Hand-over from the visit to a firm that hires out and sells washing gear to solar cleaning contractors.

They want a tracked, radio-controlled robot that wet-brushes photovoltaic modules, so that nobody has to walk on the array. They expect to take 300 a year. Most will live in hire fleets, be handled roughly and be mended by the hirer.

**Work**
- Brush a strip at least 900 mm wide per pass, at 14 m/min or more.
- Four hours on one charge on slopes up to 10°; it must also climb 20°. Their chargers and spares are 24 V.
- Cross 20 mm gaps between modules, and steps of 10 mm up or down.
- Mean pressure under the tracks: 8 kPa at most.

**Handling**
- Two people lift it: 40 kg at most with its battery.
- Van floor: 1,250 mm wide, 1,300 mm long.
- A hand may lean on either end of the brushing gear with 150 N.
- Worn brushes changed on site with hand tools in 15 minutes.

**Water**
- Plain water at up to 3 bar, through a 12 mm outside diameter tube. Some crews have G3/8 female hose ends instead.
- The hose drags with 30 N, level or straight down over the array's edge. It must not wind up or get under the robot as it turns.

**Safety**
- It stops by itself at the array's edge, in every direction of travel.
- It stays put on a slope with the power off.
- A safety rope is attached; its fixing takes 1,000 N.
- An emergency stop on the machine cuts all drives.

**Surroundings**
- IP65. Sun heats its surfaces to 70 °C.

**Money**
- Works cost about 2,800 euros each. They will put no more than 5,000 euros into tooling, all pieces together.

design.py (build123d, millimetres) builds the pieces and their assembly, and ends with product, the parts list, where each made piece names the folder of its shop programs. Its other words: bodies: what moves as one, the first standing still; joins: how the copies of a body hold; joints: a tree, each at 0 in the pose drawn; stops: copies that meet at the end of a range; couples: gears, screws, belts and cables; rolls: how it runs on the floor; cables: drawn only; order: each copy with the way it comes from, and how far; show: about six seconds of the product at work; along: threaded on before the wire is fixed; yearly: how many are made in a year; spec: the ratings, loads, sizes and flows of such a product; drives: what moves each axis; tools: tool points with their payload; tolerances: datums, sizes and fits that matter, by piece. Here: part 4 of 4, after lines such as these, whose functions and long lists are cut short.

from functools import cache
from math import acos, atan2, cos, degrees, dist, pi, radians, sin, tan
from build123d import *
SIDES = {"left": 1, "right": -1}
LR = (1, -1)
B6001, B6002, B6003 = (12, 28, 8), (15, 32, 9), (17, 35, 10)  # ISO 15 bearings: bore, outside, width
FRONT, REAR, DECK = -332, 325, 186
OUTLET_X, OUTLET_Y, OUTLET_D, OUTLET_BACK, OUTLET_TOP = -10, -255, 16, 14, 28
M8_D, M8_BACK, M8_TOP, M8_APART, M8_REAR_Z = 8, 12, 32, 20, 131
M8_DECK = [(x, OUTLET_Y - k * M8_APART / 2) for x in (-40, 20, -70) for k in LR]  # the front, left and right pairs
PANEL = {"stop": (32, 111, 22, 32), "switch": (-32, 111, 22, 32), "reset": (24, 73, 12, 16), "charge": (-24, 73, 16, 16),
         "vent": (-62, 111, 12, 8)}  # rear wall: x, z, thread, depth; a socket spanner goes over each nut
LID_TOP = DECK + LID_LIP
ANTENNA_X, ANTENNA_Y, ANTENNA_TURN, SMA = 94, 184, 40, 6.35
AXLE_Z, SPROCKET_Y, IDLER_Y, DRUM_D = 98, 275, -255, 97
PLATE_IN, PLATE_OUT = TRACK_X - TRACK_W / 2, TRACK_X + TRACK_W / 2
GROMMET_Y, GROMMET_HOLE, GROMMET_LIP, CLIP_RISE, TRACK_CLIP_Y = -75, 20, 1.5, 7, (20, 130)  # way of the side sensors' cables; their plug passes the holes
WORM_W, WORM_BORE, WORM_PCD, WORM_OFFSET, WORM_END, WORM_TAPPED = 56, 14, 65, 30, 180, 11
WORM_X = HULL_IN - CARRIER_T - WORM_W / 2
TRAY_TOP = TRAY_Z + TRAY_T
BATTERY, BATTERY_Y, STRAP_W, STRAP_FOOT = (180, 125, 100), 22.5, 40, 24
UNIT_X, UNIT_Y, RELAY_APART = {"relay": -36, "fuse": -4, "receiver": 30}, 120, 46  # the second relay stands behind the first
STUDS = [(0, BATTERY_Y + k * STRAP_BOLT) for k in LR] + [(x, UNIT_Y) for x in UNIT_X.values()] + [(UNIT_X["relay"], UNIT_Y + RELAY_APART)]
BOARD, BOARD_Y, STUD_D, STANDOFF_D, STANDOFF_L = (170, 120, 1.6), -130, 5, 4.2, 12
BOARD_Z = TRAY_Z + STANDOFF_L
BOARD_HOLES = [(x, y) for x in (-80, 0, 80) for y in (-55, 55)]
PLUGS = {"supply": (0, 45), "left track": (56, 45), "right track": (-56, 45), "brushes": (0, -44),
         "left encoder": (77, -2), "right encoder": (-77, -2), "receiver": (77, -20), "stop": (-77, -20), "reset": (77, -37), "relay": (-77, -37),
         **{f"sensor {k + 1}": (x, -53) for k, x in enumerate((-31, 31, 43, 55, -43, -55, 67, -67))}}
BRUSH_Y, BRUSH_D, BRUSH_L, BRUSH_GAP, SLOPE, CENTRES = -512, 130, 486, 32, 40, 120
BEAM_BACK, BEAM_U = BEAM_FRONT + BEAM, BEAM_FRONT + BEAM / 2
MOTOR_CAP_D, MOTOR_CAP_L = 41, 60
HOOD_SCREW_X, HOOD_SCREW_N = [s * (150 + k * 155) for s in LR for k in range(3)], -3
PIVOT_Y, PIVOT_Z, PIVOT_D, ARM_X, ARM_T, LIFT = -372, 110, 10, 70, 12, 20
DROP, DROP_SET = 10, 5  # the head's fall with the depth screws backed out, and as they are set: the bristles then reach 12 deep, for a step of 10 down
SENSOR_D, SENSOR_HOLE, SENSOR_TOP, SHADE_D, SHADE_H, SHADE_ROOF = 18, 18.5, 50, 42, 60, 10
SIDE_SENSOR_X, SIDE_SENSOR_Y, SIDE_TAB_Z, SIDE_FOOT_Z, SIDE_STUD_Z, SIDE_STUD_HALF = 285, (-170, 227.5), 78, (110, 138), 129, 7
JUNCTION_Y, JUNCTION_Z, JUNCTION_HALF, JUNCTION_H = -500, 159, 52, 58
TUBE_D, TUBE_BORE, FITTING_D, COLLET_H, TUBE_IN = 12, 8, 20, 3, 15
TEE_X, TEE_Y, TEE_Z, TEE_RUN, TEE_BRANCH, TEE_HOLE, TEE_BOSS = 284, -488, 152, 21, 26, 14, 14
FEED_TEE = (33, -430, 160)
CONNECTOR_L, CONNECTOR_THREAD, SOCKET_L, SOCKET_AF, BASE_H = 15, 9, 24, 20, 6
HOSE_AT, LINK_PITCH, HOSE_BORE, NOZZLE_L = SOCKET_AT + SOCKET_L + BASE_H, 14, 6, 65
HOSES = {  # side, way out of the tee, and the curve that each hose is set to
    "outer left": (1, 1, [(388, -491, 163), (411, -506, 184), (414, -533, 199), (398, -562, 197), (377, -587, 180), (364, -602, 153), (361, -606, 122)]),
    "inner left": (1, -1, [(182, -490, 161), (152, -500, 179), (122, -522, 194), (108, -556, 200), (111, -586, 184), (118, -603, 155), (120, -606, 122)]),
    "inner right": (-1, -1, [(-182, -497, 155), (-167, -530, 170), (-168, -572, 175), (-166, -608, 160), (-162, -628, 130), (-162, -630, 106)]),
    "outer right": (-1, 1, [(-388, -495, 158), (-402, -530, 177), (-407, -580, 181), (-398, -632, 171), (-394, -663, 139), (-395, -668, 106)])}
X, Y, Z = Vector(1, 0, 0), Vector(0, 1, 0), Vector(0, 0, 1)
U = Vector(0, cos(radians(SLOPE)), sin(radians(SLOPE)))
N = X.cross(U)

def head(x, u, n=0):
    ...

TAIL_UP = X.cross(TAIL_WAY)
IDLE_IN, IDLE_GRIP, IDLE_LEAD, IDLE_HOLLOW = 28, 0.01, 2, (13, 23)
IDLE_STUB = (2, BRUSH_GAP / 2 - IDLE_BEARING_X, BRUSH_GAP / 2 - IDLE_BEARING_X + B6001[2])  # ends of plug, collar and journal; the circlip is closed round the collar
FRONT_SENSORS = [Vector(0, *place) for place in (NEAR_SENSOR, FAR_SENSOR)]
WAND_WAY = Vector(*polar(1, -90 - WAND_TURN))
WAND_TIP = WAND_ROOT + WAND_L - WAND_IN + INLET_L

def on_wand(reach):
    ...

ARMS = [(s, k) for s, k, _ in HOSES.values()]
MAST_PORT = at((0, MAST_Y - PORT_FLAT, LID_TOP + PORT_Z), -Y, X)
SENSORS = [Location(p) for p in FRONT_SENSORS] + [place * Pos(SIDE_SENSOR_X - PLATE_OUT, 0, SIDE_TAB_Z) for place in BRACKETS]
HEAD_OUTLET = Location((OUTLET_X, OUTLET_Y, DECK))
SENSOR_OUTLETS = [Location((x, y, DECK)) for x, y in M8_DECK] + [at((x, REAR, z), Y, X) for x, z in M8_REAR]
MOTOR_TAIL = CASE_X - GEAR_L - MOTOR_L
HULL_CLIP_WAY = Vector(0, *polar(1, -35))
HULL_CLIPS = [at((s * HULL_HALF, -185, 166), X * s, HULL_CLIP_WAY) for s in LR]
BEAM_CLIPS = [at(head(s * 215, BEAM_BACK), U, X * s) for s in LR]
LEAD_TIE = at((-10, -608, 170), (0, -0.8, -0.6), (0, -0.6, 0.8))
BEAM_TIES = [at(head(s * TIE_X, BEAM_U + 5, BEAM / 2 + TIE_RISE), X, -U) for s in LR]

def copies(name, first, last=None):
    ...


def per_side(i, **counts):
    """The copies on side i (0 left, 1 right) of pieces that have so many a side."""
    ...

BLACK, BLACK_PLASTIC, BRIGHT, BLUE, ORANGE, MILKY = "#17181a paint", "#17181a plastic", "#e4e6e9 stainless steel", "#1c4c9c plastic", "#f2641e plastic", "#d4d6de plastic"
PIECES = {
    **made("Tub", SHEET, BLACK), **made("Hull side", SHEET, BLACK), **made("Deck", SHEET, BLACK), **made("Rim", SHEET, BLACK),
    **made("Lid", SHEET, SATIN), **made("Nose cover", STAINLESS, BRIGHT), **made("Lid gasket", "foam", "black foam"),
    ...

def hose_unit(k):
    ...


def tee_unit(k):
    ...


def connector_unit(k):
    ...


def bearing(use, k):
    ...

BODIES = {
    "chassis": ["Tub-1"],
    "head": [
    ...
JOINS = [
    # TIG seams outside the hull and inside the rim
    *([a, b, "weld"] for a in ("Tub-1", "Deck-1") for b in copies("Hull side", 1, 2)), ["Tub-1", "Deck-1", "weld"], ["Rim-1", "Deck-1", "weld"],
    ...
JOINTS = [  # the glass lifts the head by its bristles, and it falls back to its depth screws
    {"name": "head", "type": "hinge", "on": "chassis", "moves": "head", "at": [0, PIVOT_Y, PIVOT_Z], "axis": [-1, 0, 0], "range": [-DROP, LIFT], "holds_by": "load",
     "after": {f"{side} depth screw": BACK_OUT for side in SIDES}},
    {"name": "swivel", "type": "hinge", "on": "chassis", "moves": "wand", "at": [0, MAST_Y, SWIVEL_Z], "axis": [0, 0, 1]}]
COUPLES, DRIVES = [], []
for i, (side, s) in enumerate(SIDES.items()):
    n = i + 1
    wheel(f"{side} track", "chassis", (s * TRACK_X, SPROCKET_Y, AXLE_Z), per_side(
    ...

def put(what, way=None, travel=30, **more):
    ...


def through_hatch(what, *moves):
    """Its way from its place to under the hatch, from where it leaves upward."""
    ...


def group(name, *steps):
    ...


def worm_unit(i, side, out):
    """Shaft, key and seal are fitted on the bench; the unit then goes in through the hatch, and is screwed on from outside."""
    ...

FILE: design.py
def track_unit(i, side, out):
    """From the inner plate outward. The endless belt slides on over the slackened idler before the outer plate; "wound" stands for that, simplified

    On the robot, an open spanner reaches the axle bolt from the front, between hull and track; two bolts free the whole unit."""
    n, a, b = i + 1, 2 * i + 1, 2 * i + 2
    pins, cups = per_side(i, Pin_screw=8), per_side(i, Cup_screw=8)
    return [
        *(group(f"plate {k}", put(f"Track plate-{k}"), *studs, put(f"Grommet-{k}", -way, 10), put(f"Bearing cup-{k}", way), put(screws, -way), put(bearing("Sprocket", k), way))
          for k, way, screws, studs in ((a, out, cups[:4], []), (b, -out, cups[4:], [put(per_side(i, Side_stud=4), -out, 15)]))),
        group(f"{side} idler", put(f"Idler-{n}"), put(bearing("Idler", a), -out), put(f"Idler axle-{n}", out, 80), put(bearing("Idler", b), out, 40),
              put(f"Idler spacer-{a}", -out), put(f"Idler spacer-{b}", out), put(f"Yoke-{n}", Y, 80)),
        group(f"{side} jack", put(f"Jack screw-{n}"), put(f"Jack nut-{n}", -Y, 60), put(f"Tension block-{n}", -Y, 60)),
        group(f"{side} track unit", put(f"@plate {a}"), put(per_side(i, Wheel_pin=4), out), put(pins[:4], -out), put(per_side(i, Road_wheel=4), out, 80),
              put(f"Drive shaft-{n}", -out, 90), put(f"Shaft spacer-{a}", out, 70), put(f"Wheel key-{n}", Y, 15), put(f"Drum-{a}", out, 80), put(f"Sprocket-{n}", out, 60),
              put(f"Drum-{b}", out, 50), put(f"Shaft spacer-{b}", out), put(f"@{side} idler", out, 80), put(f"Axle bolt-{n}", -out), put(f"@{side} jack", out, 80),
              put(f"Block screw-{a}", -out), put(per_side(i, Plate_spacer=2), out), put(f"Track-{n}", in_place="wound"),
              put(f"@plate {b}", out), put(pins[4:] + [f"Axle screw-{n}", f"Block screw-{b}"], out), put(f"Shaft washer-{b}", out), put(f"Shaft screw-{b}", out))]


def head_end(i, side, out):
    """Aside: the arm, the idle stub in its bearing, and the roller's whole drive on its end plate, with the belt tensioned."""
    n = i + 1
    return [
        group(f"{side} arm", put(f"Head arm-{n}"), put(f"Pivot bush-{2 * n - 1}", out), put(f"Pivot bush-{2 * n}", -out)),
        group(f"{side} depth screw", put(f"Depth screw-{n}"), put(f"Depth nut-{n}", Y, 60)),
        group(f"{side} idle stub", put(f"Idle stub-{n}"), put(bearing("Roller", 2 * n - 1), -out, 15)),
        group(f"{side} roller drive", put(f"End plate-{n}"), put(bearing("Roller", 2 * n), -out), put(f"Seat clip-{2 * n}", -out), put(f"Drive stub-{n}", -out, 40), put(f"Stub clip-{n}", out),
              put([f"Brush motor-{n}", f"Brush motor output-{n}"], -out, 40), put(per_side(i, Motor_washer=4), out), put(per_side(i, Motor_screw=4), out),
              put(f"Motor cap-{n}", -out), put(f"Motor gland-{n}", -out), put(f"Pulley-{2 * n - 1}", out), put(f"Pulley screw-{2 * n - 1}", -U, 20),
              put(f"Brush belt-{n}", out), put(f"Pulley-{2 * n}", out), put(f"Pulley screw-{2 * n}", -U, 20), put(f"Case gasket-{n}", out),
              put(f"Belt cover-{n}", out), put(per_side(i, Cover_screw=2), out, 40), put(f"{side.capitalize()} end strip-1", N), put(per_side(i, Strip_screw=2), N))]


def close_head_end(i, side, out):
    n = i + 1
    return [put(f"Roller-{n}", out, 530), put(f"@{side} roller drive", out, 180), put(f"End bolt-{n}", out, 50), put(f"Cover plug-{n}", out, 10), put(f"Core screw-{n}", -U, 80)]


def spray_arm(k):
    """The socket slides into its eye, and the connector, which swivels on the stub, is screwed into it."""
    way = X * ARMS[k - 1][0] * ARMS[k - 1][1]
    return [put(f"Tube stub-{k}", way, 60), put(connector_unit(k), way, 45), put(f"Hose socket-{k}", way, 25), put(hose_unit(k), way, 15)]


def fit_sensor(k):
    return [put(f"Sensor nut-{k}", Z, 10), put(f"Edge sensor-{k}", Z, 30), put(f"Sensor shade-{k}", -Z, 16)]


HANDS = [(i, side, X * s) for i, (side, s) in enumerate(SIDES.items())]
ORDER = [
    put("Tub-1"), put(copies("Side stud", 9, 12), -Y, 15), *(put(f"Hull side-{i + 1}", out) for i, _, out in HANDS),
    group("deck", put("Deck-1"), put(copies("Nose stud", 1, 2), -Z, 15)), put("@deck", Z, 60), put("Rim-1", Z),
    *(step for i, side, _ in HANDS for step in (group(f"{side} backer", put(f"Fork backer-{i + 1}"), put(per_side(i, Fork_nut=2), Y, 10)), through_hatch(f"@{side} backer", Y * 200))),
    put(copies("Fork", 1, 2), -Y), put(copies("Fork screw", 1, 4), -Y, 70),
    through_hatch(["Hull socket-1", *copies("Sensor socket", 1, 6)], -Z * 20, Y * 120), put(["Hull socket nut-1", *copies("Sensor socket nut", 1, 6)], Z),
    put("Nose cover-1", Z, 60), put(copies("Nose nut", 1, 2), Z, 10), *(put(f"Cable clip-{i + 1}", out, 15) for i, _, out in HANDS),
    through_hatch(copies("Sensor socket", 7, 8), -Y * 200), put(copies("Sensor socket nut", 7, 8), Y),
    put(["Stop button-1", "Main switch-1", "Reset button-1", "Vent-1", "Charge socket-1"], Y, 40),
    through_hatch([*copies("Switch nut", 1, 2), *copies("Panel nut", 1, 2), "Socket nut-1"], -Y * 200),
    group("eye backer", put("Eye backer-1"), put(copies("Eye nut", 1, 2), -TAIL_UP, 10)), through_hatch("@eye backer", -Z * 10, -Y * 140),
    put("Rope eye-1", TAIL_UP), put(copies("Eye screw", 1, 2), TAIL_UP),
    group("tray", put("Tray-1"), put(copies("Stud", 1, len(STUDS)) + copies("Standoff", 1, len(BOARD_HOLES)), -Z, 15)),
    put(copies("Cross member", 1, 2), -Z, 25), put("@tray", Z, 150), put(copies("Floor screw", 1, 4), Z),
    *(step for i, side, out in HANDS for step in (
        *worm_unit(i, side, out), put(f"Coupling guard-{i + 1}", out), put(f"Coupling disc-{i + 1}", out), *track_unit(i, side, out), put(f"@{side} track unit", out, 40), put(per_side(i, Track_bolt=2), out, 110),
        put(per_side(i, Side_bracket=2), out), put(per_side(i, Side_nut=4), out, 15), put(copies("Cable clip", 2 * i + 5, 2 * i + 6), out, 15))),
    put(copies("Side bracket", 5, 6), Y), put(copies("Side nut", 9, 12), Y, 15), *(step for k in range(len(FRONT_SENSORS), len(SENSORS)) for step in fit_sensor(k + 1)),
    put("Control board-1", Z, 140), put(copies("Board screw", 1, len(BOARD_HOLES)), Z), put(["Relay-1", "Fuse box-1", "Receiver-1"], Z, 150), through_hatch("Relay-2", Z * 45, -Y * 20),
    put("Battery-1", Z, 150), group("strap", put("Battery strap-1"), put("Battery pad-1", -Z, 120)), put("@strap", Z, 150), put(copies("Stud nut", 1, len(STUDS)), Z, 15),
    *(step for hand in HANDS for step in head_end(*hand)),
    group("hanger", put("Hanger-1"), put("Fixed brush-1", -Z), put(copies("Fixed brush screw", 1, 2), -Z), *(step for i, side, out in HANDS for step in (put(f"@{side} idle stub", out), put(f"Seat clip-{2 * i + 1}", out, 45)))),
    group("head", put("Beam-1"), *(put(f"Beam plug-{i + 1}", out, 50) for i, _, out in HANDS), put(copies("Plug screw", 1, 2), -N),
          *(step for _, side, _ in HANDS for step in (put(f"@{side} arm", U), put(f"@{side} depth screw", -Y, 50))), put(copies("Arm bolt", 1, 2), -U, 40),
          put("@hanger", -U), put("Hanger bolt-1", U, 40),
          put("Feed bracket-1", N), put(copies("Bracket screw", 5, 6), N), put(copies("Cable clip", 3, 4), U), put(copies("Cable tie", 1, 2), N),
          put("Hood-1", N, 110), put(copies("Hood washer", 1, len(HOOD_SCREW_X)), -U), put(copies("Hood screw", 1, len(HOOD_SCREW_X)), -U),
          put(copies("Socket stay", 1, 2), N), put(copies("Bracket screw", 7, 10), N), put(copies("Tee bracket", 1, 2), N + U), put(copies("Bracket screw", 1, 4), U),
          *(step for hand in HANDS for step in close_head_end(*hand)),
          put(tee_unit(1), Z), put(tee_unit(2), Z), put(copies("Tee screw", 1, 4), -Y), put(copies("Tee nut", 1, 4), Y, 10),
          put(tee_unit(3), Z), put(copies("Tee screw", 5, 6), Z), put(copies("Tee nut", 5, 6), -Z, 10),
          *(step for k in (1, 2, 3, 4) for step in spray_arm(k)),  # each hose is screwed in straight, and bent to its curve afterwards
          put("Left tube-1", in_place="threaded"), put("Right tube-1", in_place="threaded"),  # bent by hand and pushed home at both ends
          put("Sensor arm-1", Z), put("Junction-1", Z), put(copies("Junction screw", 1, 2), Z), *fit_sensor(1), *fit_sensor(2), put("Lead tie-1", in_place="tied")),
    put("@head", -Y, 60), *(put(f"Pivot pin-{i + 1}", out, 45) for i, _, out in HANDS), put(copies("Pin clip", 1, 2), Z, 30),
    put(["Hull plug-1", *copies("Sensor plug", 1, 6)], Z, 15), put(copies("Sensor plug", 7, 8), Y, 15),
    group("swivel", put("Mast-1"), put(bearing("Swivel", 1), Z, 50), put("Mast clip-1", Z, 40), put("Swivel spacer-1", Z, 40), put(bearing("Swivel", 2), Z),
          put("Swivel seal-1", Z, 15), put("Swivel body-1", Z, 60), put("Swivel clip-1", -Z, 40), put("Swivel cap-1", Z)),
    group("lid", put("Lid-1"), put("Mast foot-1", -Z), put(copies("Foot screw", 1, 4), Z), put("Mast base-1", Z), put("Mast nut-1", -Z, 15),
          put(connector_unit(5), -Y, 15), put("@swivel", Z), put(copies("Antenna", 1, 2), Z, 15), put(copies("Antenna nut", 1, 2), -Z, 10), put("Lid gasket-1", -Z, 40)),
    put("@lid", Z), *(put(per_side(i, Lid_screw=4), out, 15) for i, _, out in HANDS),
    put("Wand-1", WAND_WAY), put(["Inlet-1", "Inlet collet-1"], WAND_WAY)]


def guided(point, way):
    """A point of a cable's run where a plug, gland, clip or grommet sets its direction."""
    return {"at": point, "way": way}


def cable(d, finish, *run, on=("chassis",), first=None, last=None):
    """A run through points; on names the body of each, and its last name holds for the rest."""
    points = [Vector(p["at"] if isinstance(p, dict) else p) for p in run]
    ways = [((b - p).normalized() + (p - a).normalized()).normalized() for a, p, b in zip(points, points[1:], points[2:])]
    ways = [first or (points[1] - points[0]).normalized(), *ways, last or (points[-1] - points[-2]).normalized()]
    ways = [p["way"] if isinstance(p, dict) else way for p, way in zip(run, ways)]
    return {"d": d, "finish": finish, "through": [[on[min(k, len(on) - 1)], [round(v, 1) for v in p], [round(v, 3) for v in way]] for k, (p, way) in enumerate(zip(points, ways))]}


def plug(name, dx=0):
    """Up out of its plug on the board."""
    foot = Vector(PLUGS[name][0] + dx, BOARD_Y + PLUGS[name][1], BOARD_Z + BOARD[2])
    return [foot, foot + Z * 22]


def over_battery(x):
    return [(x, BATTERY_Y + k * (BATTERY[1] / 2 + 2), TRAY_TOP + BATTERY[2] + 12) for k in (-1, 1)]


def into_socket(place, back=M8_BACK):
    """Into the back of a socket in the hull."""
    return [guided((place * Pos(0, 0, -back - rise)).position, place.z_axis.direction) for rise in (16, 0)]


def out_of_plug(place, top=M8_TOP):
    return guided((place * Pos(Z * top)).position, place.z_axis.direction)


def terminal(name, dx=0):
    """Into the back of a part on the rear wall."""
    x, z, _, behind = PANEL[name]
    return [(x + dx, REAR - behind - 30, z), (x + dx, REAR - behind, z)]


def unit_top(name, high, dx=0, dy=0):
    return [(UNIT_X[name] + dx, UNIT_Y + 23 + dy, TRAY_TOP + high + rise) for rise in (14, 0)]


def battery_socket(dx):
    return [(-55 + dx, BATTERY_Y + 40, TRAY_TOP + BATTERY[2] + 8 + rise) for rise in (0, 6)]


def side_sensor_cable(s, k):
    """Over the deck's edge, down the hull's side, and across the track unit inside the belt; the rear one then runs aft in clips on the outer plate."""
    outlet, apart, y, top = SENSOR_OUTLETS[3 - s + k], 2.2 * (2 * k - 1), SIDE_SENSOR_Y[k], SIDE_TAB_Z + SENSOR_TOP
    clip, lift = HULL_CLIPS[(1 - s) // 2].position + X * s * (CLIP_RISE + apart), 4.4 * k
    bight = [(s * 252, GROMMET_Y + 19, 96), *(guided((s * (PLATE_OUT + CLIP_RISE), a, AXLE_Z), Y) for a in TRACK_CLIP_Y), (s * 268, y - 22, top + 11)] if k else [(s * 262, GROMMET_Y - 8, 114), (s * 268, y + 22, top + 11)]
    return cable(4, LEAD, out_of_plug(outlet), outlet.position + (s * 20, 2, M8_TOP + 13), (s * 128, -239 + 4 * k, 203 + lift),
                 guided(clip, HULL_CLIP_WAY), (s * (135 + apart), GROMMET_Y - 30, AXLE_Z + 12),
                 *(guided((s * x, GROMMET_Y, AXLE_Z - apart), X * s) for x in (PLATE_IN - GROMMET_LIP, PLATE_OUT + GROMMET_LIP)),
                 *bight, (s * SIDE_SENSOR_X, y, top), last=-Z)


def front_sensor_cable(k):
    """The two leads are tied together above the nearer sensor."""
    dx, top = 2 * (1 - 2 * k), FRONT_SENSORS[k] + Z * SENSOR_TOP
    return cable(4, LEAD, out_of_plug(SENSOR_OUTLETS[k]), SENSOR_OUTLETS[k].position + (2 * dx - 10, -20, M8_TOP + 15 + 5 * k), (-72 + 2 * dx, -335, 210), (-54 + 2 * dx, -430, 202), (-26 + 2 * dx, -535, 198),
                 guided(LEAD_TIE.position + X * dx, LEAD_TIE.z_axis.direction), *[top + (-10, 80, 2), top + (-4, 28, 17)] * k, top, on=("chassis",) * 3 + ("head",), last=-Z)


def rear_sensor_cable(s):
    k = -2 if s > 0 else -1
    top = SENSORS[k].position + Z * SENSOR_TOP
    return cable(4, LEAD, out_of_plug(SENSOR_OUTLETS[k]), (s * 28, top.Y - 2, top.Z + 10), top + Z * 15 - X * s * 22, top, last=-Z)


def antenna_lead(s):
    """A loop under the lid lets it be lifted 350 and laid beside the hull."""
    z = DECK + 2
    return cable(2, LEAD, *unit_top("receiver", 16, 8 * s, 28)[::-1], (30 + 14 * s, 172, 140), (s * 48, 135, z - 6), (s * 52, 20, z), (s * 72, -5, z), (s * 92, 20, z),
                 (s * 92, 140, z - 6), (s * ANTENNA_X, ANTENNA_Y - 12, z - 12), (s * ANTENNA_X, ANTENNA_Y, LID_TOP - 8), last=Z)


LEAD, RED_LEAD = "black rubber", "red plastic"
WAND_MOUTH = on_wand(WAND_TIP + COLLET_H).position
# Rails. Battery 24 V (21 to 29.4): through the 30 A fuse and the main switch to two relays in series, whose contacts feed the board's motor rail, 21 A at rated load.
# Logic 24 V, 1 A: from the main switch through the 3 A fuse to the board's stop plug; it feeds the sensors, the lamp, the relays' coils and a converter for 5 V, 0.5 A.
# Charging, 5 A: from the socket through the 7.5 A fuse to the pack's charge port, two cores.
# Track motors, 5.5 A: a 10 A fuse and a MOSFET bridge each, 7 mm cable. Their encoders: 5 V, two inputs each, 4 mm cable.
# Brush motors, 5 A: a 7.5 A fuse and a MOSFET switch each, one 8 mm cable by the head's socket to the junction, then 6 mm cables.
# Eight edge sensors: 24 V, one input each, 4 mm cables, a socket each. The receiver takes 5 V and gives a serial line.
# The stop button lies in series with both relays' coils, so it cuts all four drives even if one contact has welded. The auxiliary contact of the relay
# next to the switch holds the coils' supply, which comes back only at a press of the reset button. The board then closes that relay, if the lead between
# the two is dead, and after it the other, if the motor rail is still dead; otherwise it lets both drop, so a weld in either blocks the reset.
# The board reads the stop button as well, and gives no drive until the sticks have been centred.
# The leads of stop button, reset button and relay each end in a plug that fits no other socket on the board.
CABLES = [
    cable(4, RED_LEAD, *battery_socket(4), (-44, 105, 168), *unit_top("fuse", 30, -5)),
    cable(4, RED_LEAD, *unit_top("fuse", 30, 5)[::-1], (-8, 190, 116), *terminal("switch", 4)),
    cable(4, RED_LEAD, *terminal("switch", -4)[::-1], (-36, 236, 116), *unit_top("relay", 36, 0, RELAY_APART + 8)),
    cable(4, RED_LEAD, *unit_top("relay", 36, 0, RELAY_APART - 8)[::-1], *unit_top("relay", 36, 0, 8)),
    cable(3, LEAD, *unit_top("relay", 36, -9, 8)[::-1], *unit_top("relay", 36, -9, RELAY_APART - 8)),
    cable(4, RED_LEAD, *plug("supply", 3.6), *over_battery(-27), *unit_top("relay", 36, 7, -6)),
    cable(4, LEAD, *plug("supply", -3.6), over_battery(-40)[0], (-48, 35, 175), battery_socket(-4)[0], last=-Z),
    cable(4, LEAD, *battery_socket(-12), (-58, 112, 168), (-20, 148, 128), *unit_top("fuse", 30, -5, 11)),
    cable(4, LEAD, *unit_top("fuse", 30, 5, 11)[::-1], (-10, 195, 104), *terminal("charge")),
    cable(3, LEAD, *plug("relay"), (-78, -110, 140), *over_battery(-78), (-58, 122, 150), *unit_top("relay", 36, -7, -6)),
    cable(4, LEAD, *plug("stop"), (-70, -110, 140), *over_battery(-34), (10, 200, 135), *terminal("stop")),
    cable(4, RED_LEAD, *terminal("switch")[::-1], (-14, 190, 130), (0, 146, 122), *unit_top("fuse", 30, 5, -10)),
    cable(2, RED_LEAD, *plug("stop", 3), (-62, -110, 140), *over_battery(-12), *unit_top("fuse", 30, -5, -10)),
    cable(3, LEAD, *plug("reset"), (70, -110, 140), *over_battery(52), (50, 125, 150), (48, 200, 90), *terminal("reset")),
    cable(3, LEAD, *plug("receiver"), (62, -110, 140), *over_battery(36), *unit_top("receiver", 16)),
    *(antenna_lead(s) for s in LR),
    *(cable(d, LEAD, *plug(f"{side} {what}"), (s * 104, -50, z), (s * 104, 60, z), (s * (WORM_X + 15), SPROCKET_Y - WORM_END, z))
      for side, s in SIDES.items() for what, d, z in (("track", 7, 135), ("encoder", 4, 118))),
    cable(8, LEAD, *plug("brushes"), *into_socket(HEAD_OUTLET, OUTLET_BACK)),
    *(cable(4, LEAD, *plug(f"sensor {k}"), *into_socket(place)) for k, place in enumerate(SENSOR_OUTLETS[:len(M8_DECK)], 1)),
    *(cable(4, LEAD, *plug(f"sensor {k}"), (s * 46, -110, 150), *over_battery(27 + 2.5 * s), (12 + 2.5 * s, 200, 150), *into_socket(SENSOR_OUTLETS[k - 1])) for k, s in zip((7, 8), LR)),
    cable(8, LEAD, out_of_plug(HEAD_OUTLET, OUTLET_TOP), (-22, -287, 242), (-48, -350, 226), (-34, -430, 226), (-8, -478, 243), (0, JUNCTION_Y, JUNCTION_Z + JUNCTION_H),
          on=("chassis",) * 3 + ("head",), last=-Z),
    *(cable(6, LEAD, (s * JUNCTION_HALF, JUNCTION_Y, JUNCTION_Z), (s * 90, -478, 152), guided(tie.position, X * s), head(s * 188, BEAM_BACK + 6, 14),
            guided(clip.position + U * CLIP_RISE, X * s), head(s * 255, BEAM_BACK + 10), head(s * 305, CENTRES - 2), guided(head(s * (MOTOR_TAIL - MOTOR_CAP_L - 22), CENTRES), X * s),
            head(s * (MOTOR_TAIL - 20), CENTRES), on=("head",), first=X * s) for s, clip, tie in zip(LR, BEAM_CLIPS, BEAM_TIES)),
    *(front_sensor_cable(k) for k in (0, 1)), *(side_sensor_cable(s, k) for s in LR for k in (0, 1)), *(rear_sensor_cable(s) for s in LR),
    cable(TUBE_D, MILKY, (MAST_PORT * Pos(Z * (CONNECTOR_L + COLLET_H))).position, (16, -171, 227), (36, -272, 241), (43, -335, 219), (35, -368, 182),
          Vector(FEED_TEE) + Y * (TEE_BRANCH + COLLET_H), on=("chassis",) * 4 + ("head",), first=-Y, last=-Y),
    cable(TUBE_D, MILKY, WAND_MOUTH, WAND_MOUTH + WAND_WAY * 50 - Z * 12, WAND_MOUTH + WAND_WAY * 100 - Z * 45, on=("wand",), first=WAND_WAY)]

# Water is turned on and off at the tap; the robot has no valve.
FLOWS = [{"of": "water", "bar": 3, "in": list(start), "out": list(end), "bore": bore} for start, end, bore in (
    (on_wand(WAND_TIP - TUBE_IN).position, MAST_PORT.position, 6),
    *((Vector(FEED_TEE) + Y * (TEE_BRANCH - 2), Vector(points[-1]) - Z * (NOZZLE_L - 8), 2) for _, _, points in HOSES.values()))]
LOADS = [  # the hose's pull along the wand and over the array's edge, the tether at three times the robot's weight (astern, abeam, and hanging over an edge), a hand on the beam's end, and the drives' peaks
    *({"on": "Inlet-1", "newtons": 30, "way": list(way)} for way in (WAND_WAY, -Z)),
    *({"on": "Rope eye-1", "newtons": 1000, "way": list(way)} for way in (Y, X, (Y + Z / 4).normalized())), {"on": "End plate-1", "newtons": 150, "way": [0, 0, -1]},
    *({"joint": drive["joint"], "newton_metres": drive["peak"]} for drive in DRIVES)]

product = {
    "name": "Tracked solar panel cleaning robot",
    "yearly": 300,
    "pieces": PIECES, "bodies": BODIES, "joins": JOINS, "joints": JOINTS, "couples": COUPLES, "drives": DRIVES,
    "stops": [{"joint": "head", "at": -DROP, "between": ["Depth screw-1", "Fork-1"]}, {"joint": "head", "at": LIFT, "between": ["Head arm-1", "Fork-1"]}],
    "rolls": {"along": [0, -1, 0], "wheels": [[f"{side} road wheel {k + 1}", f"Road wheel-{4 * i + k + 1}"] for i, side in enumerate(SIDES) for k in range(4)], "driven_by": "left road wheel 1"},
    "tools": [{"on": "Inlet-1", "at": list(WAND_MOUTH), "payload_kg": 0.5}],  # the supply hose that hangs from the wand
    "cables": CABLES, "order": ORDER,
    # Its fit alone keeps the idle stub in its bearing, so the journal is tight over its whole band
    "tolerances": {"Idle stub": {"features": [{"at": [(B6001[0] + IDLE_GRIP) / 2, 0, sum(IDLE_STUB[1:]) / 2], "size": "js6", "ra": 0.8}]}},
    # The rollers turn against the travel, and throw the dirty water ahead. Head and wand have no drives: in use the glass lifts the one, and the hose swings the other
    "show": [{"move": {"head": 15}, "seconds": 0.8}, {"move": {"head": 0, "left brush": -360, "right brush": -360}, "seconds": 0.8},
             {"move": {"left track": 540, "right track": 540, "left brush": -3600, "right brush": -3600, "swivel": -70}, "seconds": 3, "steady": True},
             {"move": {"left track": 810, "right track": 810, "left brush": -5400, "right brush": -5400, "swivel": 0}, "seconds": 1.5, "steady": True}],
    # Rollers, with at most the head's 57 N on wet glass: 2 x 0.6 N m at 450 rpm, 60 % efficient, 94 W. Tracks, up and down 10 degrees: 56 N at 16 m/min,
    # 35 % efficient, 43 W. Sensors, relays and logic: 12 W. The pack's seven cells hold 25.9 V x 25 Ah = 648 Wh, of which four hours take 600.
    "spec": {"grams": 30000, "volts": 24, "watts": 150, "run_hours": 4, "ip": 65, "flows": FLOWS, "mates": [["Wand-1", "G3/8"]], "loads": LOADS},
}
